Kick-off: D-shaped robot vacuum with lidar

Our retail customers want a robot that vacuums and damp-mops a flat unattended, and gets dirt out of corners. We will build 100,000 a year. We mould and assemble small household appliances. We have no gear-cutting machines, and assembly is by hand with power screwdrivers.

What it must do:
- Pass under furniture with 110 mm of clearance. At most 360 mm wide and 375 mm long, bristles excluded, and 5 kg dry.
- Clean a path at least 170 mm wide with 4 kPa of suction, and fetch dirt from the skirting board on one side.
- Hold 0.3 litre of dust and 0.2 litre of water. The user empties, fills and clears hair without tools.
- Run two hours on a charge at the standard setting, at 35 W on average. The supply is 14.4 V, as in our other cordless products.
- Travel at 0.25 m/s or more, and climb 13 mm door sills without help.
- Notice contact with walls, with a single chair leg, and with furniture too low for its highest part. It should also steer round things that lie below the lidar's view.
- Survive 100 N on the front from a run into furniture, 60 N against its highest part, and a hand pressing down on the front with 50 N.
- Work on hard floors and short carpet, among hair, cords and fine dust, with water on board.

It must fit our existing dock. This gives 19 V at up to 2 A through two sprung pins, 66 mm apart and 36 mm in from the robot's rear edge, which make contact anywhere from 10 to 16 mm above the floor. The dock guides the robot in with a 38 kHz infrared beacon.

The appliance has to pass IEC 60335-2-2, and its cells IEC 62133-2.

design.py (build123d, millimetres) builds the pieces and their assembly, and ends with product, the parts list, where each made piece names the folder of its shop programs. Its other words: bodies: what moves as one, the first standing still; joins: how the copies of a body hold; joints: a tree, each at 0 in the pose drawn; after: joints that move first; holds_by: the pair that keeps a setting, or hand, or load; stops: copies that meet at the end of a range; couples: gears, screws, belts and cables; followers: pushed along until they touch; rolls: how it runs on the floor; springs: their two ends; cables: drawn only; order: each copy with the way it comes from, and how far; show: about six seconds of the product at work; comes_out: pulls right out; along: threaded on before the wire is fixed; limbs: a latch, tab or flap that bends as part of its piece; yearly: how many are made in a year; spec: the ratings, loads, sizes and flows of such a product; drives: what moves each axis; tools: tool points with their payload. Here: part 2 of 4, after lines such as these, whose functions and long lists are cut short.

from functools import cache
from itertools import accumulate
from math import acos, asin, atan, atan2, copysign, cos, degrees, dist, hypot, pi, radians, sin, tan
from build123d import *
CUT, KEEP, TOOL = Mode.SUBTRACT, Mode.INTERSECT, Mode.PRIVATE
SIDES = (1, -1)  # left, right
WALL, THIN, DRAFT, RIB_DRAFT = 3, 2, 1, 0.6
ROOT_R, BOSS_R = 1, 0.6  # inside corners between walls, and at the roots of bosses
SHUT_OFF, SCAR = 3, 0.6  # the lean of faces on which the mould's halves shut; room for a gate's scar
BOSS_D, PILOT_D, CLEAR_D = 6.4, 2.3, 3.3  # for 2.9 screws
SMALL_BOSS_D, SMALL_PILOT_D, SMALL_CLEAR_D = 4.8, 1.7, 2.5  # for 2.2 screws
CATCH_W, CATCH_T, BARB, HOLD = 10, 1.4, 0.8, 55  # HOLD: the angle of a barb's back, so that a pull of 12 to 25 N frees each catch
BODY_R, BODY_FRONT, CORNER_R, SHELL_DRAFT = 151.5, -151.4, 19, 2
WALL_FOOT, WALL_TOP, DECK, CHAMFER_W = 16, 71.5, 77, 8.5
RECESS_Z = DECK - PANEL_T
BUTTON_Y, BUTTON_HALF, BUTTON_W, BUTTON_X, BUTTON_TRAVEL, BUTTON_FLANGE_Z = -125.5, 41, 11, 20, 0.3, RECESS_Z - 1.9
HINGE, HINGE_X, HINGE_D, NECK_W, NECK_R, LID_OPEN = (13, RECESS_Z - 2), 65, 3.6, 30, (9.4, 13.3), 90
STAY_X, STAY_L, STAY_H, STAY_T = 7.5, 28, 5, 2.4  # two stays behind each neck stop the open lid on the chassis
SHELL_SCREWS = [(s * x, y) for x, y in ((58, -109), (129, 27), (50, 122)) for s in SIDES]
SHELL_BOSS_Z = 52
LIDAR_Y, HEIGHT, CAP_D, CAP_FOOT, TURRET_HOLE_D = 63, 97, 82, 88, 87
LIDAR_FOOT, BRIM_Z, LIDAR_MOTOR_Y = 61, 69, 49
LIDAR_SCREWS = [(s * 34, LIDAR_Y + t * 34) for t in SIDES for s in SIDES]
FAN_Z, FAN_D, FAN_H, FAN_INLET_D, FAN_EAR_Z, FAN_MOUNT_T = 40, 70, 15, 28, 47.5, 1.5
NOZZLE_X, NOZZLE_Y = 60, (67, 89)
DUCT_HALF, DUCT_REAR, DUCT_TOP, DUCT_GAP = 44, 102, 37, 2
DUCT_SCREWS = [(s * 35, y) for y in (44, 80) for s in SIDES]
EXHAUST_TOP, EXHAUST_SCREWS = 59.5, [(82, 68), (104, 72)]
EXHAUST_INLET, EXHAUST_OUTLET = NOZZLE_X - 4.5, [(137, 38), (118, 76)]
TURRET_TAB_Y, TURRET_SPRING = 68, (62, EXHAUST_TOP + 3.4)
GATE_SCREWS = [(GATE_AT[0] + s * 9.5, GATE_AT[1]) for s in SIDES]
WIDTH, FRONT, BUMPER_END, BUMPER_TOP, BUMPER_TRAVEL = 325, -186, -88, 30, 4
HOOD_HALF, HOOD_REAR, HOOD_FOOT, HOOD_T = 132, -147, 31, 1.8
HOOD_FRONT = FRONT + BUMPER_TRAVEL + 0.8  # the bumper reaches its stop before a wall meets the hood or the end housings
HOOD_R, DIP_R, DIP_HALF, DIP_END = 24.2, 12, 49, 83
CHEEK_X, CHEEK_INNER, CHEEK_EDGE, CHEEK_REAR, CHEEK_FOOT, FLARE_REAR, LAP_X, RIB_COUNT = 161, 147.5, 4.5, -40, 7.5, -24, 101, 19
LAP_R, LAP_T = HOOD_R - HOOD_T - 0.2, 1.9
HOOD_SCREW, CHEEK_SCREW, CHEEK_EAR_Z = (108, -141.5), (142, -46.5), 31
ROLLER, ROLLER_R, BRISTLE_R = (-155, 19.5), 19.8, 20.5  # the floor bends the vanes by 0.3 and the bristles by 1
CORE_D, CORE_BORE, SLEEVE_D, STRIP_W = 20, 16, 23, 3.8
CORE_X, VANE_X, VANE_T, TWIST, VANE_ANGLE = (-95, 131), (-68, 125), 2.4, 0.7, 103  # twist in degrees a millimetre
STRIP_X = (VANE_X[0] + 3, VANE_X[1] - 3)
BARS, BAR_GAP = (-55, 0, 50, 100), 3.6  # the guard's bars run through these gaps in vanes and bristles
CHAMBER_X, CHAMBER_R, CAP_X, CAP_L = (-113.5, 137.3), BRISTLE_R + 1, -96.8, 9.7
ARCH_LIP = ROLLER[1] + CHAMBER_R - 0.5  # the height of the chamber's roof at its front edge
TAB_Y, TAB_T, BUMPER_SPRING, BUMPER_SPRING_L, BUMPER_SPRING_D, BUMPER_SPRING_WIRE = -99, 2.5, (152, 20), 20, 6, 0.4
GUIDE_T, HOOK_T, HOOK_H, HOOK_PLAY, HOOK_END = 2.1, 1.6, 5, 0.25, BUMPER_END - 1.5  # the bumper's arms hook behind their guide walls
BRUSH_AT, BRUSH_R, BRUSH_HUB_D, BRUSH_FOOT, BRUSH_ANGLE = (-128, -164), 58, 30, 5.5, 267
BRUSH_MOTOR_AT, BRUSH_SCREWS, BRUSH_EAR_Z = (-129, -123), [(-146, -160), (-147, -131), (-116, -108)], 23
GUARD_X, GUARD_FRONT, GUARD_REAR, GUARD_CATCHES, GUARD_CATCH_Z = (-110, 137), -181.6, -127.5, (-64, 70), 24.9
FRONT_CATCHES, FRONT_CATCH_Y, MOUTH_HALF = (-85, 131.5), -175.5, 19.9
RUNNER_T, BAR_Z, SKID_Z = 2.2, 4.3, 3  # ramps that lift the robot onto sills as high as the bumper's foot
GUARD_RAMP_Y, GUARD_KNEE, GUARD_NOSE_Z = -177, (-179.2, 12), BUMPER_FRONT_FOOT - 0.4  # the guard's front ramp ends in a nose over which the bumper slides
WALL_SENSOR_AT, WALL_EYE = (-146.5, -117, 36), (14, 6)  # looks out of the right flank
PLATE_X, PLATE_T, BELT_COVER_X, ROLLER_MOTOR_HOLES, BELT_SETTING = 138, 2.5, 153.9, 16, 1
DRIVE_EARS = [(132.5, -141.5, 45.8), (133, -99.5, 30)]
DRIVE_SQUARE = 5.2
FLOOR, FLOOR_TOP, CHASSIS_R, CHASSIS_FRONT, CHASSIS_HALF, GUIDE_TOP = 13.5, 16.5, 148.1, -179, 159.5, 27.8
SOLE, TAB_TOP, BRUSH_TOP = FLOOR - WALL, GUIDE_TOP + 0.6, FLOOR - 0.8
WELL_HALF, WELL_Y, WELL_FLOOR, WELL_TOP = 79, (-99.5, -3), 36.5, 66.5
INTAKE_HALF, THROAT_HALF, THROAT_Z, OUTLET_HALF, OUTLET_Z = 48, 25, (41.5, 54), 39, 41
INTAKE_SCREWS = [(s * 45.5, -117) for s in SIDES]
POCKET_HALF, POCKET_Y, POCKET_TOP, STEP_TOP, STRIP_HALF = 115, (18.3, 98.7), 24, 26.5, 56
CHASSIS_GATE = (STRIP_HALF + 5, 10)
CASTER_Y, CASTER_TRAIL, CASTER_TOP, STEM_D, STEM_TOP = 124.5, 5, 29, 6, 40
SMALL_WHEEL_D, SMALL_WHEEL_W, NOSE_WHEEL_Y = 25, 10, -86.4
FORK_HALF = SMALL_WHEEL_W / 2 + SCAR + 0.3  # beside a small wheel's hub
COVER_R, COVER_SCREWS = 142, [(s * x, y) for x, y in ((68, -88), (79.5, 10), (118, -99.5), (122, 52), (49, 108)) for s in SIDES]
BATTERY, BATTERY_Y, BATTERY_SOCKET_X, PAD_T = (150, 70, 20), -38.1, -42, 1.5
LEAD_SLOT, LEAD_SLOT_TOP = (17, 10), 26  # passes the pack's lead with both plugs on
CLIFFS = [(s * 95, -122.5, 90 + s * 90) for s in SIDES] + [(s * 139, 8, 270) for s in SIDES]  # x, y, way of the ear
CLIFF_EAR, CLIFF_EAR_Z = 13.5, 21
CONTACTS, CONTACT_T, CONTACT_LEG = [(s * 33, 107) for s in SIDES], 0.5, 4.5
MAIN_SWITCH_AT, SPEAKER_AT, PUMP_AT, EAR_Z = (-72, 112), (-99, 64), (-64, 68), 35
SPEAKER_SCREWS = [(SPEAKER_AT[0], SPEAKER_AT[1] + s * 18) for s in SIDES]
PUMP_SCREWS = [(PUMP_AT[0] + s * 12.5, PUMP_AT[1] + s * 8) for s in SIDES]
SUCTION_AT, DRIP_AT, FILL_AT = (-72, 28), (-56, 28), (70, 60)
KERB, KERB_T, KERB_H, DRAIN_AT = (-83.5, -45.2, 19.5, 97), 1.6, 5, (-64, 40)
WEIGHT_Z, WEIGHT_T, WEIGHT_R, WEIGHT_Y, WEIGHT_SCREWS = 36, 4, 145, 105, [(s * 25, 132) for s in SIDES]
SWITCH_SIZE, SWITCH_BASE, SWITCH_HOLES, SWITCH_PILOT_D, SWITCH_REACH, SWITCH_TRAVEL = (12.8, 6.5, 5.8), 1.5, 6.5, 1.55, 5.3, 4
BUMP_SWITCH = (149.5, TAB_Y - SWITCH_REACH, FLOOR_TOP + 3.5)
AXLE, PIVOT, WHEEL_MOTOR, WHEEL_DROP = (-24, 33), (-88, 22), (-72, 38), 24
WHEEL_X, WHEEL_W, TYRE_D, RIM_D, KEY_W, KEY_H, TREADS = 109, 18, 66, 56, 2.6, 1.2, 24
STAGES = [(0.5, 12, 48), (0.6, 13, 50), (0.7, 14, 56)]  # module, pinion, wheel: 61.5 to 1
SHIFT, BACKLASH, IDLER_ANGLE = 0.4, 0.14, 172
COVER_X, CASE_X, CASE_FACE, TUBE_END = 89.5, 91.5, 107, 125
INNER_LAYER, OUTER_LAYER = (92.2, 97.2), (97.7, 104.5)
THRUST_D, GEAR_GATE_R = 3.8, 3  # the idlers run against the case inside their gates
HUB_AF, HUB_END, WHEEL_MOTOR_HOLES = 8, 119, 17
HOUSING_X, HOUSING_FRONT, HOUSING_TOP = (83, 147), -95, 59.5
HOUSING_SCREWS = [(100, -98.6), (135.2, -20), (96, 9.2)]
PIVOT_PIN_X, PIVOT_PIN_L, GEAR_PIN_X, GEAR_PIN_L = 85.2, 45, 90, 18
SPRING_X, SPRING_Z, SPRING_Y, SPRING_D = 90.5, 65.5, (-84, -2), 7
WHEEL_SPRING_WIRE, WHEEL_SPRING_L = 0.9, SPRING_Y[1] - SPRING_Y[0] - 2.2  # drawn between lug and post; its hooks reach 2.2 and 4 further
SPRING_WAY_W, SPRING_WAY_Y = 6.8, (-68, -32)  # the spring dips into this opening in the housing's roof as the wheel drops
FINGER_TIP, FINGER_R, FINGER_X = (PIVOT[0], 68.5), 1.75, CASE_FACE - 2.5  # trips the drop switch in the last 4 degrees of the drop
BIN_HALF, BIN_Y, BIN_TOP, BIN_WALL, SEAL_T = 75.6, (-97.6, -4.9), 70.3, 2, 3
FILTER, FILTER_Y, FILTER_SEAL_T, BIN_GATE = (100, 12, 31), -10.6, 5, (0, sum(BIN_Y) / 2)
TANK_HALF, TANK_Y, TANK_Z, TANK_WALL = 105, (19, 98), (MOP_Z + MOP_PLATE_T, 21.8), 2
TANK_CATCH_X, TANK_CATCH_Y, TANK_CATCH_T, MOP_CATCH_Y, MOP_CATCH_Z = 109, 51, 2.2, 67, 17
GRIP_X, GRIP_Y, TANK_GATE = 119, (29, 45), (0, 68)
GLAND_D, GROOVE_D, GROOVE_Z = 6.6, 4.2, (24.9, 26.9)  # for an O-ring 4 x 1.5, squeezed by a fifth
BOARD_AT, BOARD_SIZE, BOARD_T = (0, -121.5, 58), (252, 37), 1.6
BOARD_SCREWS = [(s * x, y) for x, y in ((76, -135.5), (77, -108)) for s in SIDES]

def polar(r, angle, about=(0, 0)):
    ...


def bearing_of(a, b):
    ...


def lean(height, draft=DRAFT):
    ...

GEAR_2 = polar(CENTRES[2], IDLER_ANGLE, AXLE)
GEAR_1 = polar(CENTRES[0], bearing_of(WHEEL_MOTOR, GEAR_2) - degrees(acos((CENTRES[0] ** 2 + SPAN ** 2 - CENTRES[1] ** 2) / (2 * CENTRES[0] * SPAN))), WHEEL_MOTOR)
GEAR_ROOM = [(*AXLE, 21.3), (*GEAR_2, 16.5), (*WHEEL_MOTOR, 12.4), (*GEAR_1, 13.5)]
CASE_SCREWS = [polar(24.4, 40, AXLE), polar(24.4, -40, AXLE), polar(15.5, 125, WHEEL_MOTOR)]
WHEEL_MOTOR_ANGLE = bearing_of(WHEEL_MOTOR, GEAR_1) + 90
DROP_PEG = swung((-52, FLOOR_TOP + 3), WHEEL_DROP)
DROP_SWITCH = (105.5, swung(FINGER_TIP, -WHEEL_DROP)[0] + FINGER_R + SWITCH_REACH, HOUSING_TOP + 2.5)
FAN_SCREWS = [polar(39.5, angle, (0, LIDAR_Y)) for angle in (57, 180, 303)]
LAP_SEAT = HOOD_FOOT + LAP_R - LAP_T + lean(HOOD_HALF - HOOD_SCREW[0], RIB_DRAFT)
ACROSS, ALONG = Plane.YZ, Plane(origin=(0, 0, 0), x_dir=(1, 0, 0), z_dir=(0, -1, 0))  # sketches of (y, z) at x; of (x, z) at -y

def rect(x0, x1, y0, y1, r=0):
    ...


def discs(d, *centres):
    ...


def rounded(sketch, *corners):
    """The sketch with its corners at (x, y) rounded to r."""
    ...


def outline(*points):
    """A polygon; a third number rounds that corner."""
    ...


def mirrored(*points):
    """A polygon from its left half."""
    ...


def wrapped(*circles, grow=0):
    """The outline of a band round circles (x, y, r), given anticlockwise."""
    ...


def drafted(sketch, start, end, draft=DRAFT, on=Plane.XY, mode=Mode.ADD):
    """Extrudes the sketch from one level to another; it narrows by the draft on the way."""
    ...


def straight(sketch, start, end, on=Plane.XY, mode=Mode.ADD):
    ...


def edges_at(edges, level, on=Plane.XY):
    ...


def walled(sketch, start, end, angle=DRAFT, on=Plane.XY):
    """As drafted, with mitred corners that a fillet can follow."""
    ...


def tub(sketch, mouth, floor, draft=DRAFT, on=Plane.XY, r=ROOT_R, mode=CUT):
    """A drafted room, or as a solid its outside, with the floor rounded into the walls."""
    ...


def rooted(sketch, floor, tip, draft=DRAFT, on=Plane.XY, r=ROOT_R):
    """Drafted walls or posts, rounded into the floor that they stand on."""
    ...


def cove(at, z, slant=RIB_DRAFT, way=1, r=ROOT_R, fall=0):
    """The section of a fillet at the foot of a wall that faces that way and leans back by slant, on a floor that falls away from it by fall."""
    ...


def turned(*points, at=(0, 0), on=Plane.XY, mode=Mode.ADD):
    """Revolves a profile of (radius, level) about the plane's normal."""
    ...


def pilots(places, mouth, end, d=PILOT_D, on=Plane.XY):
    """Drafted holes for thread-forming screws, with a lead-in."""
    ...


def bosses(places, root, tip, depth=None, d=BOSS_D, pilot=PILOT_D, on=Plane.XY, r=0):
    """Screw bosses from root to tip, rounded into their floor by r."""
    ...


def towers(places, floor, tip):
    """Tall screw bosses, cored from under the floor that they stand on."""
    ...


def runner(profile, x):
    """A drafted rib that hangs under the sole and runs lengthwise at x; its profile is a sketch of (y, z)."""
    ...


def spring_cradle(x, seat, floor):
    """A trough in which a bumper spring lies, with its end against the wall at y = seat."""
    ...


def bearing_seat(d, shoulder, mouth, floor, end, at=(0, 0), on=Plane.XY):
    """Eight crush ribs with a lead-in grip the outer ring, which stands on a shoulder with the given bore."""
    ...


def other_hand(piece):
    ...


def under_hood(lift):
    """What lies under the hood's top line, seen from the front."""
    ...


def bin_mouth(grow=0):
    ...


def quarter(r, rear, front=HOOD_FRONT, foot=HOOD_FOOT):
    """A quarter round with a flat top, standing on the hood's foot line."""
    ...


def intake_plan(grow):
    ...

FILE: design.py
def roof_z(y):
    """The underside of the intake's roof."""
    return ROLLER[1] + CHAMBER_R + (THROAT_Z[1] - ROLLER[1] - CHAMBER_R) * (y - HOOD_REAR) / (WELL_Y[0] - HOOD_REAR)


def above_roof(lift=0):
    return outline((-160, roof_z(-160) + lift), (-90, roof_z(-90) + lift), (-90, 90), (-160, 90))


def pocket_plan(grow):
    """The pocket for the water tank, with the strip that carries the fan duct up to the bin."""
    return mirrored((STRIP_HALF + grow, WELL_Y[1] + (1 if grow else 2.2)), (STRIP_HALF + grow, POCKET_Y[0] - grow), (POCKET_HALF + grow, POCKET_Y[0] - grow, 3 + grow),
                    (POCKET_HALF + grow, 74 + grow / 2, 8), (92 + grow / 2, POCKET_Y[1] + grow, 8))


def chamber_section(r):
    """Round behind the roller, and open toward the hood."""
    y, z = ROLLER
    foot = r + lean(z - SOLE, SHUT_OFF)
    return (discs(2 * r, ROLLER) & rect(y, y + 30, z, 60)) + outline((y, SOLE), (y + foot, SOLE), (y + r, z), (y, z))


def chamber_rooms():
    """The room of the roller, and beyond the idle cap's seat the room that it slides into to come off its drive."""
    (x0, x1), lip = CHAMBER_X, HOOD_REAR - 2.5
    section = chamber_section(CHAMBER_R) + outline((CHASSIS_FRONT, SOLE), (lip + lean(ARCH_LIP - SOLE, SHUT_OFF), SOLE), (lip - lean(60 - ARCH_LIP, SHUT_OFF), 60), (CHASSIS_FRONT, 60))
    chamber = straight(section, x0 - 1, x1 + 5, ACROSS, TOOL) & drafted(rect(x0 - 5, x1 + 1.9, CHASSIS_FRONT + 2.3, -120), SOLE, 60, SHUT_OFF, mode=TOOL)
    return [chamber & drafted(rect(a, b, FRONT, -120), SOLE, 60, RIB_DRAFT, mode=TOOL) for a, b in ((x0, CAP_X - 7), (CAP_X - 4.9, x1 + 5))]


def lap_room():
    """What the laps of the end housings and the bumper's rail leave free."""
    r, rail = LAP_R - LAP_T - 0.3, (CHASSIS_FRONT + 6.5, GUIDE_TOP - 0.1)
    behind_rail = outline((FRONT, 0), (0, 0), (0, 60), (rail[0] + lean(60 - rail[1], SHUT_OFF), 60), rail, (FRONT, rail[1]))
    return straight(quarter(r, 0, HOOD_FRONT + HOOD_R - r, 0) & behind_rail, -170, 170, ACROSS, TOOL)


def lead_slot():
    half, front = LEAD_SLOT[0] / 2 + 0.4, WELL_Y[0]
    return drafted(rect(BATTERY_SOCKET_X - half, BATTERY_SOCKET_X + half, front - LEAD_SLOT[1] - 0.4, front + 1.4), FLOOR, LEAD_SLOT_TOP, SHUT_OFF, mode=TOOL)


def well_back(z):
    """The y of the bin well's outside, toward the fan duct."""
    return WELL_Y[1] + 2.7 - lean(z - FLOOR, RIB_DRAFT)


def front_ledges():
    return Sketch() + [rect(x - 4, x + 4, CHASSIS_FRONT + 1, FRONT_CATCH_Y + 0.05) for x in FRONT_CATCHES]


def wheel_way(side):
    """The opening that the wheel and its arm drop through."""
    arm, tyre = CASE_FACE + 1.5, WHEEL_X + WHEEL_W + 2
    corners = ((COVER_X - 0.2, PIVOT[0] - 1), (arm, PIVOT[0] - 1), (arm, -60), (tyre, -60), (tyre, 12), (arm - 0.7, 12), (arm - 0.7, 3.2), (PIVOT_PIN_X, 3.2), (PIVOT_PIN_X, -40), (COVER_X - 0.2, -40))
    return outline(*[(side * x, y) for x, y in corners])


@cache
def make_chassis():
    roller_y, roller_z = ROLLER
    x0, x1 = CHAMBER_X
    front, rear = WELL_Y
    switch_screws = [(s * (BUMP_SWITCH[0] + t * SWITCH_HOLES / 2), BUMP_SWITCH[1]) for s in SIDES for t in SIDES]
    with BuildPart() as p:
        # floor, with the rim that locates the top shell and the walls that guide the bumper
        head = lambda inset, end: mirrored((CHASSIS_HALF - inset, CHASSIS_FRONT + inset, 4.5 - inset), (CHASSIS_HALF - inset, end))
        drafted(head(0, BUMPER_END + BUMPER_TRAVEL), FLOOR, GUIDE_TOP, RIB_DRAFT)
        tub(head(GUIDE_T, 0), GUIDE_TOP, FLOOR_TOP, RIB_DRAFT)
        round_back = lambda r, y: rect(-r, r, y, 0) + (discs(2 * r) & rect(-200, 200, 0, 200))
        drafted(round_back(CHASSIS_R, FLARE_REAR + 2), FLOOR, FLOOR_TOP + 4, SHELL_DRAFT)
        inside_rim = walled(round_back(CHASSIS_R - THIN, FLARE_REAR), FLOOR_TOP + 4, FLOOR_TOP)
        add(inside_rim.chamfer(ROOT_R, None, edges_at(inside_rim.edges(), FLOOR_TOP)), mode=CUT)
        straight(mirrored((CHASSIS_HALF - 3, -90), (CHASSIS_HALF - 3, -60), (CHASSIS_R - 1.6, -60), (CHASSIS_R - 1.6, -10)), FLOOR, FLOOR_TOP)
        # roller chamber: arch, bulkhead, end wall and the seat of the idle cap
        add(straight(chamber_section(CHAMBER_R + 2.2) & rect(HOOD_REAR - 1, 0, FLOOR, 60), x0 - 5, x1 + 5, ACROSS, TOOL) & drafted(rect(x0 - 2.2, x1, -170, -120), FLOOR, 60, RIB_DRAFT, mode=TOOL))
        straight(cove(roller_y + CHAMBER_R + 2.2 + lean(roller_z - FLOOR_TOP, SHUT_OFF), FLOOR_TOP, SHUT_OFF), x0 - 2, x1 - 0.2, ACROSS)
        add(drafted(rect(x0 - 2.2, CAP_X - 4, CHASSIS_FRONT + 1, HOOD_REAR - 0.2), FLOOR, 60, RIB_DRAFT, mode=TOOL) & lap_room())
        bulkhead = drafted(rect(x0 - 1.7, x1 - 0.5, HOOD_REAR - 2.3, HOOD_REAR), roller_z + 17, 60, RIB_DRAFT, mode=TOOL)
        between_laps = rect(0.5 - LAP_X, LAP_X - 0.5, 0, 70)
        add([bulkhead & lap_room(), bulkhead & straight(between_laps, 170, 140, ALONG, TOOL)])
        rear_face = HOOD_REAR - lean(5, RIB_DRAFT)
        slope = degrees(asin((rear_face - roller_y) / (CHAMBER_R + 2.2)))
        for start, end in ((x0 - 1.5, -DIP_HALF - 11), (DIP_HALF + 11, x1 - 0.7)):
            straight(cove(rear_face, roller_z + (CHAMBER_R + 2.2) * cos(radians(slope)), fall=slope + 4), start, end, ACROSS)
        straight(cove(x0 - 2.2 + lean(WALL, RIB_DRAFT), FLOOR_TOP, way=-1, r=BOSS_R), -CHASSIS_FRONT - 1, -roller_y - CHAMBER_R - 2, ALONG)
        straight(between_laps - under_hood(-HOOD_T - 0.5), 170, -HOOD_REAR - 0.2, ALONG, CUT)
        # bin well over the battery bay
        rooted(bin_mouth(2.7 - lean(WALL, RIB_DRAFT)), FLOOR_TOP, WELL_TOP, RIB_DRAFT)
        # intake: side walls and ramp
        ramp = lambda drop: outline((roller_y + CHAMBER_R - 6, FLOOR - 2 - drop), (front - 2.4, THROAT_Z[0] - drop), (front + 2, THROAT_Z[0] - drop), (front + 2, 90), (-170, 90), (-170, FLOOR - 2 - drop))
        over_ramp = lambda drop: straight(ramp(drop), -60, 60, ACROSS, TOOL)
        rooted(intake_plan(2.4), FLOOR_TOP, THROAT_Z[1], RIB_DRAFT)
        towers(INTAKE_SCREWS, FLOOR_TOP, roof_z(INTAKE_SCREWS[0][1]) + 1)
        add(straight(above_roof() & rect(-170, front - 2.5, 0, 90), -INTAKE_HALF - 2.6, INTAKE_HALF + 2.6, ACROSS, TOOL), mode=CUT)
        above = walled(intake_plan(0.3) + rect(-THROAT_HALF - 0.3, THROAT_HALF + 0.3, front - 4, front + 1) + rect(-INTAKE_HALF - 0.3, INTAKE_HALF + 0.3, -152, -140), WELL_TOP, SOLE, RIB_DRAFT) & over_ramp(0)
        below = walled(intake_plan(0) & rect(-60, 60, roller_y + CHAMBER_R + 4, front - 2.7), FLOOR, THROAT_Z[1], RIB_DRAFT) - over_ramp(2.9)
        for room in (above.solid(), below.solid()):  # rounded along the ramp
            add(room.fillet(ROOT_R, [edge for edge in room.edges() if min(abs((edge % 0.5).Y), abs((edge % 0.5).Z)) > 0.3]), mode=CUT)
        # tank pocket and caster dome
        rooted(pocket_plan(2.25), FLOOR_TOP, STEP_TOP)
        straight(cove(well_back(STEP_TOP), STEP_TOP), 0.5 - OUTLET_HALF, OUTLET_HALF - 0.5, ACROSS)  # between the duct's seals
        turned((0, FLOOR), (23, FLOOR), (23, FLOOR_TOP), (21.5, FLOOR_TOP, 1.2), (21.2, CASTER_TOP + 2.3, 3), (5.4, CASTER_TOP + 2.3, ROOT_R), (5.2, STEM_TOP), (0, STEM_TOP), at=(0, CASTER_Y))
        # a kerb round pump and hoses keeps a leak from the rest; it drains past the tank to the floor
        rooted(rect(*KERB, 3), STEP_TOP, STEP_TOP + KERB_H, r=KERB_T / 2)
        tub(offset(rect(*KERB, 3), -KERB_T, mode=TOOL), STEP_TOP + KERB_H, STEP_TOP, r=KERB_T / 2)
        # bosses
        towers(BOARD_SCREWS[2:], FLOOR_TOP, BOARD_AT[2])
        towers(EXHAUST_SCREWS, STEP_TOP, EXHAUST_TOP - THIN)
        bosses(BOARD_SCREWS[:2], FLOOR_TOP, BOARD_AT[2], 18)
        bosses([(s * HOOD_SCREW[0], HOOD_SCREW[1]) for s in SIDES], 35, LAP_SEAT, 10)
        for (x, y, z), root, depth, r in zip(DRIVE_EARS, (35, FLOOR_TOP), (7.7, 13), (0, BOSS_R)):
            bosses([(x, y)], root, z, depth, r=r)
        bosses([(s * CHEEK_SCREW[0], CHEEK_SCREW[1]) for s in SIDES], FLOOR_TOP, CHEEK_EAR_Z, r=BOSS_R)
        bosses(WEIGHT_SCREWS, FLOOR_TOP, WEIGHT_Z, r=BOSS_R)
        bosses(BRUSH_SCREWS, FLOOR_TOP, BRUSH_EAR_Z, BRUSH_EAR_Z - FLOOR, r=BOSS_R)
        bosses([polar(CLIFF_EAR, way, (x, y)) for x, y, way in CLIFFS], FLOOR_TOP, CLIFF_EAR_Z, CLIFF_EAR_Z - FLOOR, SMALL_BOSS_D, SMALL_PILOT_D, r=BOSS_R)
        bosses([WALL_SENSOR_AT[:2]], FLOOR_TOP, WALL_SENSOR_AT[2], 7, SMALL_BOSS_D, SMALL_PILOT_D, r=BOSS_R)
        bosses(DUCT_SCREWS, STEP_TOP, DUCT_TOP - THIN, DUCT_TOP - THIN - STEP_TOP + 0.5, r=BOSS_R)
        bosses(SPEAKER_SCREWS + PUMP_SCREWS, STEP_TOP, EAR_Z, EAR_Z - STEP_TOP + 0.5, r=BOSS_R)
        rooted(discs(BOSS_D + 0.3, *COVER_SCREWS[2:], *CONTACTS), FLOOR_TOP, FLOOR + 9.5, r=BOSS_R)
        rooted(discs(11, *SHELL_SCREWS), FLOOR_TOP, SHELL_BOSS_Z, RIB_DRAFT)
        rooted(discs(13.4, *SHELL_SCREWS[4:]), FLOOR_TOP, WEIGHT_Z, RIB_DRAFT)  # shoulders under the counterweight
        drafted(discs(SMALL_BOSS_D, *switch_screws), FLOOR_TOP, BUMP_SWITCH[2])
        for x in GUARD_CATCHES:
            drafted(rect(x - 4, x + 4, GUARD_REAR + 0.1, GUARD_REAR + 2.3), FLOOR_TOP, GUARD_CATCH_Z - 0.1, RIB_DRAFT)
        rooted(discs(10.2, SUCTION_AT, DRIP_AT), STEP_TOP, STEP_TOP + 4, r=BOSS_R)
        for x, y in (SUCTION_AT, DRIP_AT):  # barbed hose nipples
            turned((0, STEP_TOP + 4), (1.65, STEP_TOP + 4), (1.6, STEP_TOP + 8), (1.8, STEP_TOP + 8.3), (1.3, STEP_TOP + 11), (0, STEP_TOP + 11), at=(x, y))
        rooted(rect(NOZZLE_X - 3.2, NOZZLE_X - 1, *NOZZLE_Y), STEP_TOP, FAN_Z - 0.2, r=BOSS_R)
        for s in SIDES:
            # stop for the lid's stays, braced to the well
            tip = HINGE[1] - STAY_L
            x, face = s * HINGE_X, HINGE[0] - STAY_H + lean(tip - FLOOR_TOP, RIB_DRAFT)
            back, brace, half = well_back(FLOOR_TOP), STAY_X + 1.2, STAY_X + 3
            frame = Pos(x, 0) * mirrored((half, rear + 1), (half, back), (brace, back, ROOT_R), (brace, face - 2.6, ROOT_R), (half, face - 2.6), (half, face))
            rooted(frame - rect(x - STAY_X + 1.2, x + STAY_X - 1.2, back, face - 2.6, ROOT_R), FLOOR_TOP, tip + 4, RIB_DRAFT, r=BOSS_R)
            # saddles for the wheel arm's pin, and the cradle of the bumper's spring
            for a, b in ((PIVOT_PIN_X + 0.1, COVER_X - 0.3), (TUBE_END + 0.3, TUBE_END + 4.2)):
                drafted(rect(s * a, s * b, PIVOT[0] - 4.4, PIVOT[0] + 4.4), FLOOR_TOP, PIVOT[1] + 1.5, RIB_DRAFT)
            straight(discs(4.04, PIVOT) + outline((PIVOT[0] - 2.02, PIVOT[1]), (PIVOT[0] + 2.02, PIVOT[1]), (PIVOT[0] + 2.4, PIVOT[1] + 2), (PIVOT[0] - 2.4, PIVOT[1] + 2)), s * (PIVOT_PIN_X - 1), s * (TUBE_END + 6), ACROSS, CUT)
            spring_cradle(s * BUMPER_SPRING[0], TAB_Y + TAB_T + BUMPER_SPRING_L, FLOOR_TOP)
            drafted(rect(s * (CHASSIS_HALF - 4), s * (CHASSIS_HALF + 1), TAB_Y - 0.1, TAB_Y + TAB_T + BUMPER_TRAVEL + 0.1), TAB_TOP, FLOOR_TOP, RIB_DRAFT, mode=CUT)
        # rooms, from above
        tub(bin_mouth(0.2), WELL_TOP, WELL_FLOOR, RIB_DRAFT)
        drafted(discs(8, BIN_GATE), WELL_FLOOR, WELL_FLOOR - SCAR, 30, mode=CUT)  # clears the scar of the bin's sprue
        drafted(rect(-OUTLET_HALF, OUTLET_HALF, rear - 2, rear + 4), WELL_TOP, OUTLET_Z, RIB_DRAFT, mode=CUT)
        # rooms, from below
        tub(bin_mouth(0.4), FLOOR, WELL_FLOOR - THIN, RIB_DRAFT)
        tub(pocket_plan(0), FLOOR, POCKET_TOP)
        add(lead_slot(), mode=CUT)
        turned((0, FLOOR), (19.5, FLOOR), (19.1, CASTER_TOP, 1.5), (STEM_D / 2 + 0.7, CASTER_TOP), (STEM_D / 2 + 0.22, CASTER_TOP + 0.5), (STEM_D / 2 + 0.1, STEM_TOP), (0, STEM_TOP), at=(0, CASTER_Y), mode=CUT)
        drafted(discs(7.4, *SHELL_SCREWS), FLOOR, SHELL_BOSS_Z - THIN, RIB_DRAFT, mode=CUT)
        add(chamber_rooms(), mode=CUT)
        drafted(front_ledges(), FLOOR, GUARD_CATCH_Z - 0.1, RIB_DRAFT)
        seat = CORE_D / 2 + 0.2
        straight(discs(2 * seat, ROLLER) + outline((roller_y - seat - 0.2, SOLE), (roller_y + seat + 0.2, SOLE), (roller_y + seat, roller_z), (roller_y - seat, roller_z)), x0 + 1, CAP_X, ACROSS, CUT)
        bosses(COVER_SCREWS[:2], WELL_FLOOR - THIN, FLOOR, 20, r=BOSS_R)
        for s in SIDES:  # ribs that bear on the nose wheel's pin and hold the battery
            rooted(rect(s * 6.4, s * 8.4, front - 1, BATTERY_Y - BATTERY[1] / 2 - 0.3), WELL_FLOOR - THIN, SMALL_WHEEL_D / 2 + 1.5, RIB_DRAFT, r=BOSS_R)
            drafted(rect(s * (BATTERY[0] / 2 + 0.3), s * (WELL_HALF + 1), BATTERY_Y - 1, BATTERY_Y + 1), WELL_FLOOR - 2, FLOOR + 2, RIB_DRAFT)
        # openings in the floor
        straight(wheel_way(1) + wheel_way(-1) + discs(10, BRUSH_AT)
                 + discs(CLEAR_D, *[(s * x, y) for s in SIDES for x, y in HOUSING_SCREWS]) + [Pos(x, y) * Rot(Z=way) * rect(-7.2, 7.2, -2.7, 2.7, 1) for x, y, way in CLIFFS]
                 + Pos(*MAIN_SWITCH_AT) * rect(-9.55, 9.55, -6.4, 6.4) + [rect(x - 3, x + 3, y + 15, y + 17.5) for x, y in CONTACTS], FLOOR, FLOOR_TOP, mode=CUT)
        straight(rect(x1 - 1, CHASSIS_HALF - 2.3, roller_y - 16, -134) + rect(x1, CHASSIS_HALF - 2.3, -135, -124)
                 + [rect(x - 5.5, x + 5.5, GUARD_REAR - 2.8, GUARD_REAR + 0.1) for x in GUARD_CATCHES], FLOOR, FLOOR_TOP + ROOT_R, mode=CUT)
        straight(discs(5, DRAIN_AT) + [rect(s * (TANK_CATCH_X - TANK_CATCH_T - BARB - 0.4), s * (TANK_CATCH_X + 0.1), TANK_CATCH_Y - 5.5, TANK_CATCH_Y + 5.5) for s in SIDES], POCKET_TOP, STEP_TOP, mode=CUT)
        straight(discs(CLEAR_D, *SHELL_SCREWS), SHELL_BOSS_Z - THIN, SHELL_BOSS_Z, mode=CUT)
        pilots(COVER_SCREWS[2:] + CONTACTS, FLOOR, FLOOR + 8)
        pilots(switch_screws, BUMP_SWITCH[2], FLOOR, SWITCH_PILOT_D)
        # the O-ring's socket, and the spout that the water drips from
        gland, roof = GLAND_D / 2, STEP_TOP + 2.2
        for place, foot in ((SUCTION_AT, [(0.75, roof)]), (DRIP_AT, [(1.7, roof), (1.5, POCKET_TOP), (0.8, POCKET_TOP)])):
            turned((0, POCKET_TOP - 1), (gland + 0.6, POCKET_TOP - 1), (gland + 0.6, POCKET_TOP), (gland, POCKET_TOP + 0.6), (gland - 0.06, roof), *foot, (0.65, STEP_TOP + 11), (0, STEP_TOP + 11), at=place, mode=CUT)
    return p.part


def make_intake_cover():
    front = WELL_Y[0]
    ear_top = roof_z(INTAKE_SCREWS[0][1]) + 3.3
    over = lambda lift: straight(above_roof(lift), -60, 60, ACROSS, TOOL)
    with BuildPart() as p:
        plan = (intake_plan(2.2) & rect(-60, 60, HOOD_REAR + 0.2, front - 2.8)) + rect(-THROAT_HALF, THROAT_HALF, front - 4, front - 0.05)
        add(straight(plan, 30, 70, mode=TOOL) - over(THIN))
        for x, y in INTAKE_SCREWS:
            drafted(wrapped((x, y, 3.8), (x * 0.78, y, 3.8)), ear_top - 6, ear_top)
        drafted(rect(-THROAT_HALF, THROAT_HALF, front - 2.3, front - 0.05), THROAT_Z[1] - 1, WELL_TOP, RIB_DRAFT)  # flush with the well, for the inlet seal
        drafted(discs(3.6, *[(s * BUTTON_X, BUTTON_Y) for s in SIDES]), 45, BOARD_AT[2])  # carry the board under the buttons
        add(over(0), mode=KEEP)
        straight(discs(CLEAR_D, *INTAKE_SCREWS), 40, 60, mode=CUT)
    return p.part

def make_bottom_cover():
    axle = (NOSE_WHEEL_Y, SMALL_WHEEL_D / 2)
    plan = mirrored((COVER_R, GUARD_REAR + 1, 6), (COVER_R, 0)) + (discs(2 * COVER_R) & rect(-200, 200, 0, 200))
    bays = [pocket_plan(0.3) & rect(-200, 200, POCKET_Y[0] - 0.3, 200), rect(-42, 42, POCKET_Y[0], 160), Pos(*MAIN_SWITCH_AT) * rect(-11, 11, -8, 30, 1)]
    windows = [rect(s * 86, s * 104, GUARD_REAR - 5, -118, 2) + rect(s * 134.5, s * 150, -1, 17, 2) + rect(s * TANK_HALF, s * (GRIP_X + 5), GRIP_Y[0] - 1, GRIP_Y[1] + 1, 3) + wheel_way(s) for s in SIDES]
    heads = discs(6.4, *[(s * x, y) for s in SIDES for x, y in HOUSING_SCREWS])
    with BuildPart() as p:
        straight(plan - bays - windows - heads, FLOOR, SOLE)
        drafted(rect(-11.5, 11.5, axle[0] - 3.6, axle[0] + 3.6, 1), SOLE, axle[1] - 3.4, 5)
        for s in SIDES:  # skids lead a sill under the nose wheel
            runner(outline((GUARD_REAR + 3, SOLE), (axle[0] - 5, SKID_Z), (axle[0] + 5, SKID_Z), (axle[0] + 30, SOLE)), s * (SMALL_WHEEL_W / 2 + 2.3))
        straight(rect(-SMALL_WHEEL_W / 2 - 0.4, SMALL_WHEEL_W / 2 + 0.4, axle[0] - 13.3, axle[0] + 13.3, 1) + discs(CLEAR_D, *COVER_SCREWS), FLOOR, SOLE - 3, mode=CUT)
        straight(rect(-FORK_HALF, FORK_HALF, axle[0] - 4.5, axle[0] + 4.5), FLOOR, SOLE - 3, mode=CUT)  # clears the scar on the wheel's hub
        drafted(discs(10, CHASSIS_GATE), FLOOR, FLOOR - SCAR, 45, mode=CUT)  # and that of the chassis's sprue
        straight(discs(3, axle) + outline((axle[0] - 1.5, axle[1]), (axle[0] + 1.5, axle[1]), (axle[0] + 1.8, FLOOR + 1), (axle[0] - 1.8, FLOOR + 1)), -9.2, 9.2, ACROSS, CUT)
        for x in (s * x for s in SIDES for x in (24, 48, 72)):  # ribs, which end in ramps that lift the mop onto a sill
            runner(outline((-76, SOLE), (-70, SOLE - 1.2), (-8, SOLE - 1.2), (TANK_Y[0] - 4, SKID_Z), (TANK_Y[0] - 2.5, SKID_Z), (TANK_Y[0] - 1.5, SOLE)), x)
    return p.part


def make_battery_pad():
    with BuildPart() as p:
        straight(rect(-60, 60, -20, 20, 3), 0, PAD_T)
    return p.part


def make_fan_duct():
    rear, step, slant = WELL_Y[1] + 2.7, 20, lean(DUCT_TOP - STEP_TOP, SHUT_OFF)
    mouth = outline((-10, STEP_TOP), (well_back(STEP_TOP) + DUCT_GAP, STEP_TOP), (well_back(WELL_TOP) + DUCT_GAP, WELL_TOP), (-10, WELL_TOP))
    centre = (0, LIDAR_Y)
    with BuildPart() as p:
        drafted(mirrored((DUCT_HALF, rear - 3), (DUCT_HALF, DUCT_REAR, 8)), STEP_TOP, DUCT_TOP, SHUT_OFF)
        drafted(mirrored((DUCT_HALF, rear - 3), (DUCT_HALF, step + slant, 6.5)), STEP_TOP, WELL_TOP, SHUT_OFF)
        straight(cove(step, DUCT_TOP, SHUT_OFF), 7 - DUCT_HALF, DUCT_HALF - 7, ACROSS)
        straight(mouth, -DUCT_HALF, DUCT_HALF, ACROSS, CUT)  # parallel to the well, for the seals
        straight(rect(0.2 - OUTLET_HALF, OUTLET_HALF - 0.2, WELL_Y[1] + 0.2, rear + 3), WELL_TOP - THIN, WELL_TOP)
        bosses(LIDAR_SCREWS, DUCT_TOP, LIDAR_FOOT, LIDAR_FOOT - DUCT_TOP - 0.5, r=BOSS_R)
        bosses(FAN_SCREWS, DUCT_TOP, FAN_EAR_Z - FAN_MOUNT_T, r=BOSS_R)
        tub(mirrored((DUCT_HALF - THIN, rear - 3), (DUCT_HALF - THIN, DUCT_REAR - THIN, 6)), STEP_TOP, DUCT_TOP - THIN, SHUT_OFF)
        tub(mirrored((DUCT_HALF - THIN, rear - 7), (DUCT_HALF - THIN, step + slant - THIN, 4.5)), STEP_TOP, WELL_TOP - THIN, SHUT_OFF)
        straight(discs(FAN_INLET_D + 2, centre) + discs(CLEAR_D, *DUCT_SCREWS), DUCT_TOP - THIN, DUCT_TOP, mode=CUT)
    return p.part


def exhaust_ends():
    """What lies between the exhaust duct's inlet and its outlet."""
    (x0, y0), (x1, y1) = EXHAUST_OUTLET
    return drafted(outline((EXHAUST_INLET, 2 * y0 - y1), (2 * x0 - x1, 2 * y0 - y1), (2 * x1 - x0, 2 * y1 - y0), (EXHAUST_INLET, 2 * y1 - y0)), STEP_TOP, EXHAUST_TOP, SHUT_OFF, mode=TOOL)


def exhaust_plan():
    return outline((EXHAUST_INLET, NOZZLE_Y[0] - 3.6), (112, 40), *EXHAUST_OUTLET, (100, 92), (EXHAUST_INLET, NOZZLE_Y[1] + 3))


def make_exhaust_duct():
    with BuildPart() as p:
        drafted(exhaust_plan(), STEP_TOP, EXHAUST_TOP)
        add(exhaust_ends(), mode=KEEP)
        tub(outline((NOZZLE_X - 8, NOZZLE_Y[0] - 1.8), (NOZZLE_X - 3, NOZZLE_Y[0] - 1.9), (112.5, 42.2), (145, 39.6), (126, 72), (116.8, 74.2), (99.2, 89.8), (NOZZLE_X - 8, NOZZLE_Y[1] + 0.8)), STEP_TOP, EXHAUST_TOP - THIN)
        straight(discs(CLEAR_D, *EXHAUST_SCREWS), EXHAUST_TOP - THIN, EXHAUST_TOP, mode=CUT)
        spring_cradle(TURRET_SPRING[0], TURRET_TAB_Y + BUMPER_SPRING_L - 0.05, EXHAUST_TOP)
        rooted(discs(BOSS_D, *GATE_SCREWS), EXHAUST_TOP - THIN, EXHAUST_TOP - 8.5, RIB_DRAFT, r=BOSS_R)
        pilots(GATE_SCREWS, EXHAUST_TOP, EXHAUST_TOP - 7)
    return p.part


def make_duct_seal():
    with BuildPart() as p:
        straight(rect(-3, 3, 0, WELL_TOP - STEP_TOP, 0.5), 0, SEAL_T)
    return p.part


def make_fan_seal():
    with BuildPart() as p:
        straight(discs(FAN_INLET_D + 14) - discs(FAN_INLET_D + 2), 0, 4.5)
    return p.part


def make_fan_mount():
    with BuildPart() as p:
        straight(discs(9.2) - discs(3.2), 0, FAN_MOUNT_T)
    return p.part


CONTACT_FLAT, CONTACT_PAD_W, CONTACT_LEG_W, CONTACT_BEND_R = (-4.5, 15.5), 14, 4, 0.5


def make_contact():
    """A charging pad under the floor; its leg rises through a slot and takes the wire."""
    (y0, y1), t, r = CONTACT_FLAT, CONTACT_T, CONTACT_BEND_R
    with BuildPart() as p:
        straight(rect(-CONTACT_PAD_W / 2, CONTACT_PAD_W / 2, y0, y1 - 1.5, 1) - discs(CLEAR_D), 0, t)
        straight(outline((y1 - 2, 0), (y1 + r + t, 0, r + t), (y1 + r + t, r + t + CONTACT_LEG), (y1 + r, r + t + CONTACT_LEG), (y1 + r, t, r), (y1 - 2, t)), -CONTACT_LEG_W / 2, CONTACT_LEG_W / 2, ACROSS)
    return p.part


def weight_plan():
    return rounded(discs(2 * WEIGHT_R) & rect(-88, 88, WEIGHT_Y, 200), *[(s * 88, y, 2) for s in SIDES for y in (WEIGHT_Y, WEIGHT_Y + 8)])


WEIGHT_HOLES = [(11, place) for place in SHELL_SCREWS[4:]] + [(14, (0, CASTER_Y))] + [(4, place) for place in WEIGHT_SCREWS]


def make_counterweight():
    """Offsets the roller head, so that the weight stands on the driven wheels."""
    with BuildPart() as p:
        straight(weight_plan() - [discs(d, place) for d, place in WEIGHT_HOLES], 0, WEIGHT_T)
    return p.part


# Caster

def make_caster_fork():
    axle, top = (CASTER_TRAIL, SMALL_WHEEL_D / 2), CASTER_TOP - 0.5
    with BuildPart() as p:
        turned((0, top - 2.4), (15.5, top - 2.4), (15.4, top), (5.5, top), (5, CASTER_TOP), (STEM_D / 2, CASTER_TOP), (STEM_D / 2 - 0.1, STEM_TOP - 0.2), (STEM_D / 2 - 0.5, STEM_TOP + 0.2), (0, STEM_TOP + 0.2))
        for s in SIDES:
            leg = straight(wrapped((*axle, 4.2), (0, top, 11)), s * 3, s * 11, ACROSS, TOOL)
            add(leg & drafted(rect(s * (SMALL_WHEEL_W / 2 + 0.1), s * 9.1, -15, 15), top - 1, 7, RIB_DRAFT, mode=TOOL))
        drafted(rect(-FORK_HALF, FORK_HALF, -15, 15), 7, axle[1] + 4.5, RIB_DRAFT, mode=CUT)  # clears the scar on the wheel's hub
        straight(discs(2.97, axle), -10, 10, ACROSS, CUT)
        pilots([(0, 0)], STEM_TOP + 0.2, top - 1)
    return p.part


def make_small_wheel():
    r, half = SMALL_WHEEL_D / 2, SMALL_WHEEL_W / 2
    with BuildPart() as p:
        side = [(1.62, half), (3.4, half), (3.5, 1.1), (r - 2.9, 1.1), (r - 2.7, half), (r - 0.8, half, 0.7)]
        turned(*side, (r, 0), *[(q[0], -q[1], *q[2:]) for q in side[::-1]])
    return p.part


# Wheel module. Gears, wheel and motor have their axis along z, which points outboard, and keep the x of the product as their z.

def teeth(module, count, shift):
    """An involute spur gear's outline, 20 degrees, with a tooth on the x axis."""
    pitch, angle = module * count / 2, radians(20)
    base, tip, root = pitch * cos(angle), pitch + module * (1 + shift - 0.1 * (shift > 0)), pitch - module * (1.25 - shift)
    involute = lambda r: tan(acos(base / r)) - acos(base / r)
    half = lambda r: degrees((pi / 2 + 2 * shift * tan(angle) - BACKLASH / 2) / count + involute(pitch) - involute(max(r, base)))
    start = max(root, base)
    radii = [root, (start + tip) / 2 if root >= base else (root + tip) / 2, tip]
    with BuildSketch() as s:
        with BuildLine():
            for middle in (360 * k / count for k in range(count)):
                ThreePointArc(*[polar(r, middle - half(r)) for r in radii])
                Line(polar(tip, middle - half(tip)), polar(tip, middle + half(tip)))
                ThreePointArc(*[polar(r, middle + half(r)) for r in radii[::-1]])
                Line(polar(root, middle + half(root)), polar(root, middle + 360 / count - half(root)))
        make_face()
    return s.sketch


def pinion(stage):
    return teeth(*STAGES[stage][:2], SHIFT)


def gearwheel(stage):
    return teeth(*STAGES[stage][::2], -SHIFT)


def flatted(d, across):
    return discs(d) & rect(-d, across - d / 2, -d, d)


def hexagon(af):
    return outline(*[polar(af / 2 / cos(pi / 6), 60 * k) for k in range(6)])


def make_motor_pinion():
    with BuildPart() as p:
        straight(pinion(0) - flatted(1.98, 1.58), OUTER_LAYER[0] + 0.3, OUTER_LAYER[1] - 1)
    return p.part


def make_first_gear():
    low, high = OUTER_LAYER
    with BuildPart() as p:
        straight(gearwheel(0), low + 0.5, low + 4.3)
        straight(pinion(1), INNER_LAYER[0] - 0.1, low + 0.5)
        drafted(discs(18), low + 4.3, low + 2.7, 3, mode=CUT)
        drafted(discs(7.6), low + 2.7, high)
        straight(discs(2.2), CASE_X, CASE_FACE, mode=CUT)
    return p.part


def make_second_gear():
    low, high = INNER_LAYER
    with BuildPart() as p:
        straight(gearwheel(1), low + 0.3, high)
        straight(pinion(2), high, OUTER_LAYER[1])
        drafted(discs(23.5), low + 0.3, high - 2.2, 3, mode=CUT)
        drafted(discs(5.6), high - 2.2, low - 0.1)
        straight(discs(2.2), CASE_X, CASE_FACE, mode=CUT)
    return p.part


def make_output_gear():
    """With its own shaft: journals for a 685 and a 6800 bearing, and a hexagon for the wheel."""
    low, high = OUTER_LAYER
    inner, outer = CASE_X + 0.3, CASE_FACE - 1.7
    with BuildPart() as p:
        straight(gearwheel(2), low, high - 0.3)
        drafted(discs(32), low, high - 2.8, 3, mode=CUT)
        turned((0, inner - 4.9), (2.2, inner - 4.9), (2.53, inner - 4.5), (2.53, inner), (3.2, inner), (3.5, high - 2.8), (6.2, high - 0.3), (6.2, outer), (5.04, outer), (5.04, outer + 4.6), (4.6, outer + 5), (0, outer + 5))
        drafted(hexagon(HUB_AF), outer + 5, HUB_END - SCAR, RIB_DRAFT)
        pilots([(0, 0)], HUB_END - SCAR, CASE_FACE)
        drafted(discs(2.8), inner - 4.9, CASE_FACE, RIB_DRAFT, mode=CUT)
    return p.part


def tyre_keys(turn):
    return Sketch() + [Rot(Z=60 * k + turn) * rect(RIM_D / 2 - 1, RIM_D / 2 + KEY_H, -KEY_W / 2, KEY_W / 2) for k in range(6)]


def make_wheel():
    x0, x1, r, hub = WHEEL_X, WHEEL_X + WHEEL_W, RIM_D / 2, CASE_FACE + 3.3
    with BuildPart() as p:
        turned((CLEAR_D / 2, HUB_END), (CLEAR_D / 2, HUB_END + 2.2), (r - 2.3, HUB_END + 2.2, 1.1), (r - 2.1, x1), (r - 0.15, x1), (r, HUB_END), (r - 0.15, x0), (r - 2.1, x0), (r - 2.3, HUB_END, 1.1))
        rooted(discs(12.9), HUB_END, hub, r=1.1)
        drafted(Sketch() + [Rot(Z=60 * k) * rect(8, r - 1.5, -0.7, 0.7) for k in range(6)], HUB_END + 2.2, x1 - 1.5, RIB_DRAFT)  # spokes
        for turn, side in ((0, x0), (30, x1)):
            drafted(tyre_keys(turn), HUB_END, side, RIB_DRAFT)
        drafted(hexagon(HUB_AF + 0.1), hub, HUB_END, RIB_DRAFT, mode=CUT)
    return p.part


def make_tyre():
    """Stretched on. Blind slots from both sides take the rim's staggered keys, so that it neither slips nor walks off."""
    x0, x1, r, bore = WHEEL_X, WHEEL_X + WHEEL_W, TYRE_D / 2, RIM_D / 2 - 0.6
    grooves = lambda turn: Sketch() + [Rot(Z=(k + turn) * 360 / TREADS) * outline((r - 1.6, -1.1), (r + 1, -1.9), (r + 1, 1.9), (r - 1.6, 1.1)) for k in range(TREADS)]
    with BuildPart() as p:
        turned((bore, x0), (r - 0.8, x0), (r, x0 + 0.8), (r, x1 - 0.8), (r - 0.8, x1), (bore, x1))
        for tread, turn, side in ((0.25, 0, x0), (0.75, 30, x1)):
            straight(grooves(tread), side, HUB_END, mode=CUT)
            straight(tyre_keys(turn), side, HUB_END, mode=CUT)
    return p.part


def case_plan(grow):
    return wrapped(*GEAR_ROOM, grow=grow)


def arm_plan():
    return case_plan(1.8) + wrapped((*PIVOT, 4.5), (*GEAR_1, 9), (*WHEEL_MOTOR, 9)) + discs(SMALL_BOSS_D + 0.4, *CASE_SCREWS)


def finger_plan(grow=0):
    return wrapped((*FINGER_TIP, FINGER_R), (WHEEL_MOTOR[0] - 10.5, WHEEL_MOTOR[1] + 8, 3.2), grow=grow)


@cache
def make_gear_case_left():
    floor, seat = CASE_FACE - THIN, CASE_FACE - 1.7
    with BuildPart() as p:
        drafted(case_plan(1.8), CASE_X, CASE_FACE, RIB_DRAFT, ACROSS)
        drafted(discs(SMALL_BOSS_D + 0.4, *CASE_SCREWS), CASE_X, CASE_FACE - 0.5, RIB_DRAFT, ACROSS)
        # pivot tube on two webs
        drafted(discs(9, PIVOT), CASE_X, TUBE_END, RIB_DRAFT, ACROSS)
        for centre, r in ((GEAR_1, 14.3), (WHEEL_MOTOR, 13.2)):
            drafted(Pos(*PIVOT) * Rot(Z=bearing_of(PIVOT, centre)) * rect(3, dist(PIVOT, centre) - r + 0.3, -1.5, 1.5), CASE_X, CASE_FACE - 0.5, RIB_DRAFT, ACROSS)
        rooted(discs(23, AXLE), CASE_FACE, seat + 6.2, on=ACROSS)
        drafted(discs(5, GEAR_1, GEAR_2), CASE_FACE, WHEEL_X - 0.5, on=ACROSS)
        tub(case_plan(0), CASE_X, floor, RIB_DRAFT, ACROSS, 0.9)
        drafted(discs(2 * GEAR_GATE_R + 3, GEAR_1, GEAR_2), floor, floor + 0.3, 45, ACROSS, CUT)  # clears the scars of the idlers' gates
        straight(discs(THRUST_D, GEAR_1, GEAR_2), floor + 0.3, OUTER_LAYER[1] + 0.2, ACROSS)
        # finger for the drop switch
        straight(finger_plan() - case_plan(0.5), FINGER_X, FINGER_X + THIN, ACROSS)
        bearing_seat(19, 16.6, floor, seat + 5, seat + 6.2, AXLE, ACROSS)  # 6800
        straight(discs(1.98, GEAR_1, GEAR_2), OUTER_LAYER[1], GEAR_PIN_X + GEAR_PIN_L, ACROSS, CUT)
        straight(discs(6.2, WHEEL_MOTOR) + discs(3.2, *[polar(s * WHEEL_MOTOR_HOLES / 2, WHEEL_MOTOR_ANGLE, WHEEL_MOTOR) for s in SIDES]), OUTER_LAYER[1], CASE_FACE + 2, ACROSS, CUT)
        pilots(CASE_SCREWS, CASE_X, CASE_FACE - 2, SMALL_PILOT_D, ACROSS)
        drafted(discs(4.95, PIVOT), CASE_X, TUBE_END, RIB_DRAFT, ACROSS, CUT)
    return p.part


def make_gear_case_right():
    return other_hand(make_gear_case_left())


SPRING_EYE = (SPRING_Y[0] - 1.2, SPRING_Z)


@cache
def make_gear_cover_left():
    seat = CASE_X + 0.3
    with BuildPart() as p:
        straight(arm_plan() + wrapped((*SPRING_EYE, 3.4), (WHEEL_MOTOR[0] - 7, WHEEL_MOTOR[1] + 4, 6.5)), COVER_X, CASE_X, ACROSS)
        drafted(discs(14.6, AXLE), COVER_X, seat - 6.2, on=ACROSS)
        drafted(discs(6, DROP_PEG), COVER_X, PIVOT_PIN_X + 0.4, RIB_DRAFT, ACROSS)
        drafted(discs(2.6, DROP_PEG), PIVOT_PIN_X + 0.4, COVER_X, RIB_DRAFT, ACROSS, CUT)
        straight(discs(5, GEAR_1, GEAR_2) + discs(14, AXLE), CASE_X, seat + 0.1, ACROSS)
        drafted(discs(3, WHEEL_MOTOR), CASE_X, OUTER_LAYER[0] - 0.2, on=ACROSS)  # keeps the pinion on its shaft
        bearing_seat(11, 8.8, seat + 0.1, seat - 5, seat - 6.2, AXLE, ACROSS)  # 685
        straight(discs(2.04, GEAR_1, GEAR_2), GEAR_PIN_X, seat + 0.1, ACROSS, CUT)
        straight(discs(SMALL_CLEAR_D, *CASE_SCREWS) + discs(4.25, PIVOT) + discs(2.4, SPRING_EYE), COVER_X, seat + 0.1, ACROSS, CUT)
    return p.part


def make_gear_cover_right():
    return other_hand(make_gear_cover_left())


@cache
def make_wheel_housing_left():
    x0, x1 = HOUSING_X
    tyre_out, roof = WHEEL_X + WHEEL_W + 4.5, HOUSING_TOP - THIN
    plan = lambda t: outline((x0 + t, HOUSING_FRONT + t, 3 - t), (x1 - t, HOUSING_FRONT + t, 3 - t), (x1 - t, -51.3 - t, 3 - t), (tyre_out - t, -51.3 - t), (tyre_out - t, 14.6 - t, 3 - t), (CASE_FACE - 1.5 + t, 14.6 - t, 3 - t),
                             (CASE_FACE - 1.5 + t, 5.8 - t), (x0 + t, 5.8 - t, 3 - t))
    switch_screws = [(DROP_SWITCH[0] + t * SWITCH_HOLES / 2, DROP_SWITCH[1]) for t in SIDES]
    hump = lambda t: straight(discs(TYRE_D + 7.4 - 2 * t, AXLE), x0, x1, ACROSS, TOOL) & drafted(rect(CASE_FACE - 1.5 + t, tyre_out - t - lean(roof - 1 - FLOOR_TOP, RIB_DRAFT), -70, 20), roof - 1, DECK, RIB_DRAFT, mode=TOOL)
    with BuildPart() as p:
        drafted(plan(0), FLOOR_TOP, HOUSING_TOP, RIB_DRAFT)
        add(hump(0))
        drafted(discs(BOSS_D + 2, *HOUSING_SCREWS), FLOOR_TOP, FLOOR_TOP + 9)
        drafted(discs(4, (SPRING_X, SPRING_Y[1] + 2)), HOUSING_TOP, RECESS_Z - WALL - 0.5)  # the spring's post; the shell closes it
        rooted(Sketch() + [rect(SPRING_X + s * 4.1, SPRING_X + s * 5.5, SPRING_Y[0] - 2, SPRING_Y[1] - 6) for s in SIDES], HOUSING_TOP, SPRING_Z + 3.5, RIB_DRAFT, r=BOSS_R)  # keep the leads off the spring
        drafted(discs(SMALL_BOSS_D, *switch_screws), HOUSING_TOP, DROP_SWITCH[2])
        tub(plan(THIN), FLOOR_TOP, roof, RIB_DRAFT)
        arch = hump(THIN)
        add(arch.fillet(ROOT_R, arch.edges().filter_by(GeomType.ELLIPSE)), mode=CUT)
        # ribs that hold the pin down, and the stop for the arm
        drafted(rect(x0 + 1, COVER_X - 0.4, PIVOT[0] - 1.1, PIVOT[0] + 1.1), roof + 0.5, PIVOT[1] + 2.02, RIB_DRAFT)
        drafted(rect(TUBE_END + 1.2, TUBE_END + 6.5, PIVOT[0] - 1.1, PIVOT[0] + 1.1), roof + 0.5, PIVOT[1] + 2.02, RIB_DRAFT)
        drafted(rect(PIVOT_PIN_X + PIVOT_PIN_L + 0.1, PIVOT_PIN_X + PIVOT_PIN_L + 2.3, HOUSING_FRONT + 1, PIVOT[0] + 2), roof + 0.5, FLOOR_TOP + 2, RIB_DRAFT)
        straight(rect(CASE_X - 1, CASE_X + 2, AXLE[0] - 3, AXLE[0] + 3), roof, AXLE[1] + GEAR_ROOM[0][2] + 1.8)
        pilots(HOUSING_SCREWS, FLOOR_TOP, FLOOR_TOP + 7.6)
        drafted(discs(SMALL_BOSS_D, *switch_screws), roof, roof - 3.2)
        pilots(switch_screws, DROP_SWITCH[2], roof - 2.3, SWITCH_PILOT_D)
        finger_way = rect(CASE_FACE - 3.3, CASE_FACE + 0.3, FINGER_TIP[0] - 2.5, DROP_SWITCH[1] - SWITCH_REACH + 0.8, 1)
        spring_way = rect(SPRING_X - SPRING_WAY_W / 2, SPRING_X + SPRING_WAY_W / 2, *SPRING_WAY_Y, 1)
        straight(rect(COVER_X - 1, CASE_X + 1, SPRING_Y[0] - 6, -57, 1) + spring_way + finger_way + rect(134, x1 - 2.8, -88, -64, 3), roof, HOUSING_TOP, mode=CUT)
    return p.part


def make_wheel_housing_right():
    return other_hand(make_wheel_housing_left())


def make_wheel_spring():
    with BuildPart() as p:
        straight(discs(SPRING_D) - discs(SPRING_D - 2 * WHEEL_SPRING_WIRE), 0, WHEEL_SPRING_L)
    return p.part


def make_bumper_spring():
    with BuildPart() as p:
        straight(discs(BUMPER_SPRING_D) - discs(BUMPER_SPRING_D - 2 * BUMPER_SPRING_WIRE), 0, BUMPER_SPRING_L)
    return p.part


# Roller and its drive. The roller's pieces have their axis along z, which is the x of the product.

def twisted(section, *spans):
    """The section swept along the roller as a V: it turns by TWIST to both sides of the middle. Each span runs away from the middle."""
    return [Pos(Z=a) * Rot(Z=TWIST * abs(a)) * Solid.extrude_linear_with_rotation(section.face(), (0, 0, 0), (0, 0, b - a), TWIST * (b - a)) for a, b in spans]


def between_bars(start, end, gap):
    """The spans from start to end that leave a gap at each of the guard's bars."""
    edges = [start, *[x + t * gap / 2 for x in BARS for t in (-1, 1)], end]
    return [sorted(span, key=abs) for span in zip(edges[::2], edges[1::2])]


def make_roller_tube():
    with BuildPart() as p:
        straight(discs(CORE_D) - discs(CORE_BORE), *CORE_X)
    return p.part


def make_roller_vane():
    """Both vanes on one sleeve, which is moulded over the tube. Its two slots locate the bristle strips and back them up."""
    blade = outline((CORE_D / 2 + 0.5, -VANE_T / 2), (ROLLER_R, -0.6), (ROLLER_R, 0.6), (CORE_D / 2 + 0.5, VANE_T / 2))
    slot = rect(-STRIP_W / 2 - 0.05, STRIP_W / 2 + 0.05, CORE_D / 2 - 1, SLEEVE_D / 2 + 1)
    with BuildPart() as p:
        straight(discs(SLEEVE_D) - discs(CORE_D), *VANE_X)
        for turn in (0, 180):
            add(twisted(Rot(Z=turn) * slot, (0, STRIP_X[0] - 0.3), (0, STRIP_X[1] + 0.3)), mode=CUT)
            add(twisted(Rot(Z=turn) * blade, *between_bars(VANE_X[0] + 0.5, VANE_X[1] - 0.5, BAR_GAP)))
    return p.part


def make_drive_plug():
    end = CORE_X[1]
    with BuildPart() as p:
        turned((0, end - 7), (CORE_BORE / 2 - 0.5, end - 7), (CORE_BORE / 2 - 0.1, end - 6.5), (CORE_BORE / 2 - 0.02, end), (CORE_D / 2 + 2, end), (CORE_D / 2 + 2, end + 1.6), (3.9, end + 1.6), (3.8, PLATE_X - 0.5), (0, PLATE_X - 0.5))
        drafted(rect(-DRIVE_SQUARE / 2, DRIVE_SQUARE / 2, -DRIVE_SQUARE / 2, DRIVE_SQUARE / 2, 0.5), PLATE_X - 0.5, PLATE_X + 5.5, RIB_DRAFT)
        chamfer(p.faces().sort_by(Axis.Z)[-1].edges(), 0.3)
        drafted(discs(CORE_BORE - 3.6), end - 7, end - 0.3, mode=CUT)
        drafted(discs(2.8), end - 0.3, PLATE_X + 4, mode=CUT)
    return p.part


def make_idle_plug():
    end = CORE_X[0]
    with BuildPart() as p:
        turned((1.48, end - 1.4), (CORE_D / 2, end - 1.4), (CORE_D / 2, end), (CORE_BORE / 2 - 0.02, end), (CORE_BORE / 2 - 0.1, end + 6.5), (CORE_BORE / 2 - 0.5, end + 7), (CORE_BORE / 2 - 1.7, end + 7),
               (CORE_BORE / 2 - 1.9, end + 0.6), (3.5, end + 0.6), (3.4, end + 7), (1.48, end + 7))
    return p.part


def make_idle_cap():
    """Holds a 683 bearing; its flat lies on the guard."""
    r, end, flat = CORE_D / 2, CAP_X - CAP_L, ROLLER[1] - FLOOR
    section = lambda inset: (discs(2 * (r - inset)) & rect(-r, r, 0, r)) + rect(inset - r, r - inset, inset - flat, 0)
    with BuildPart() as p:
        drafted(section(0), CAP_X, end, RIB_DRAFT)
        drafted(section(1.5), end, CAP_X - 2, RIB_DRAFT, mode=CUT)
        drafted(discs(10.4), CAP_X - 2, CAP_X - 6, RIB_DRAFT)
        bearing_seat(7, 5.6, CAP_X, CAP_X - 3.3, CAP_X - 4.6)
    return p.part


GUARD_ARMS = [(FLOOR, GUARD_CATCH_Z, Pos(x, y) * Rot(Z=turn)) for places, y, turn in ((FRONT_CATCHES, FRONT_CATCH_Y, -90), (GUARD_CATCHES, GUARD_REAR, 90)) for x in places]


def guard_cradle():
    """The hollow of the guard's bars, which clears the roller's sleeve by 1."""
    return Pos(ROLLER[0], ROLLER[1] - SLEEVE_D / 2 - 1) * mirrored((4, 0), (15, 8))


def guard_nose():
    """The block ahead of the chassis's wall from which the guard's nose is cut."""
    return drafted(rect(GUARD_X[0] + 2, GUARD_X[1] + 2, FRONT, CHASSIS_FRONT - 0.1), FLOOR, GUARD_NOSE_Z, SHUT_OFF, mode=TOOL)
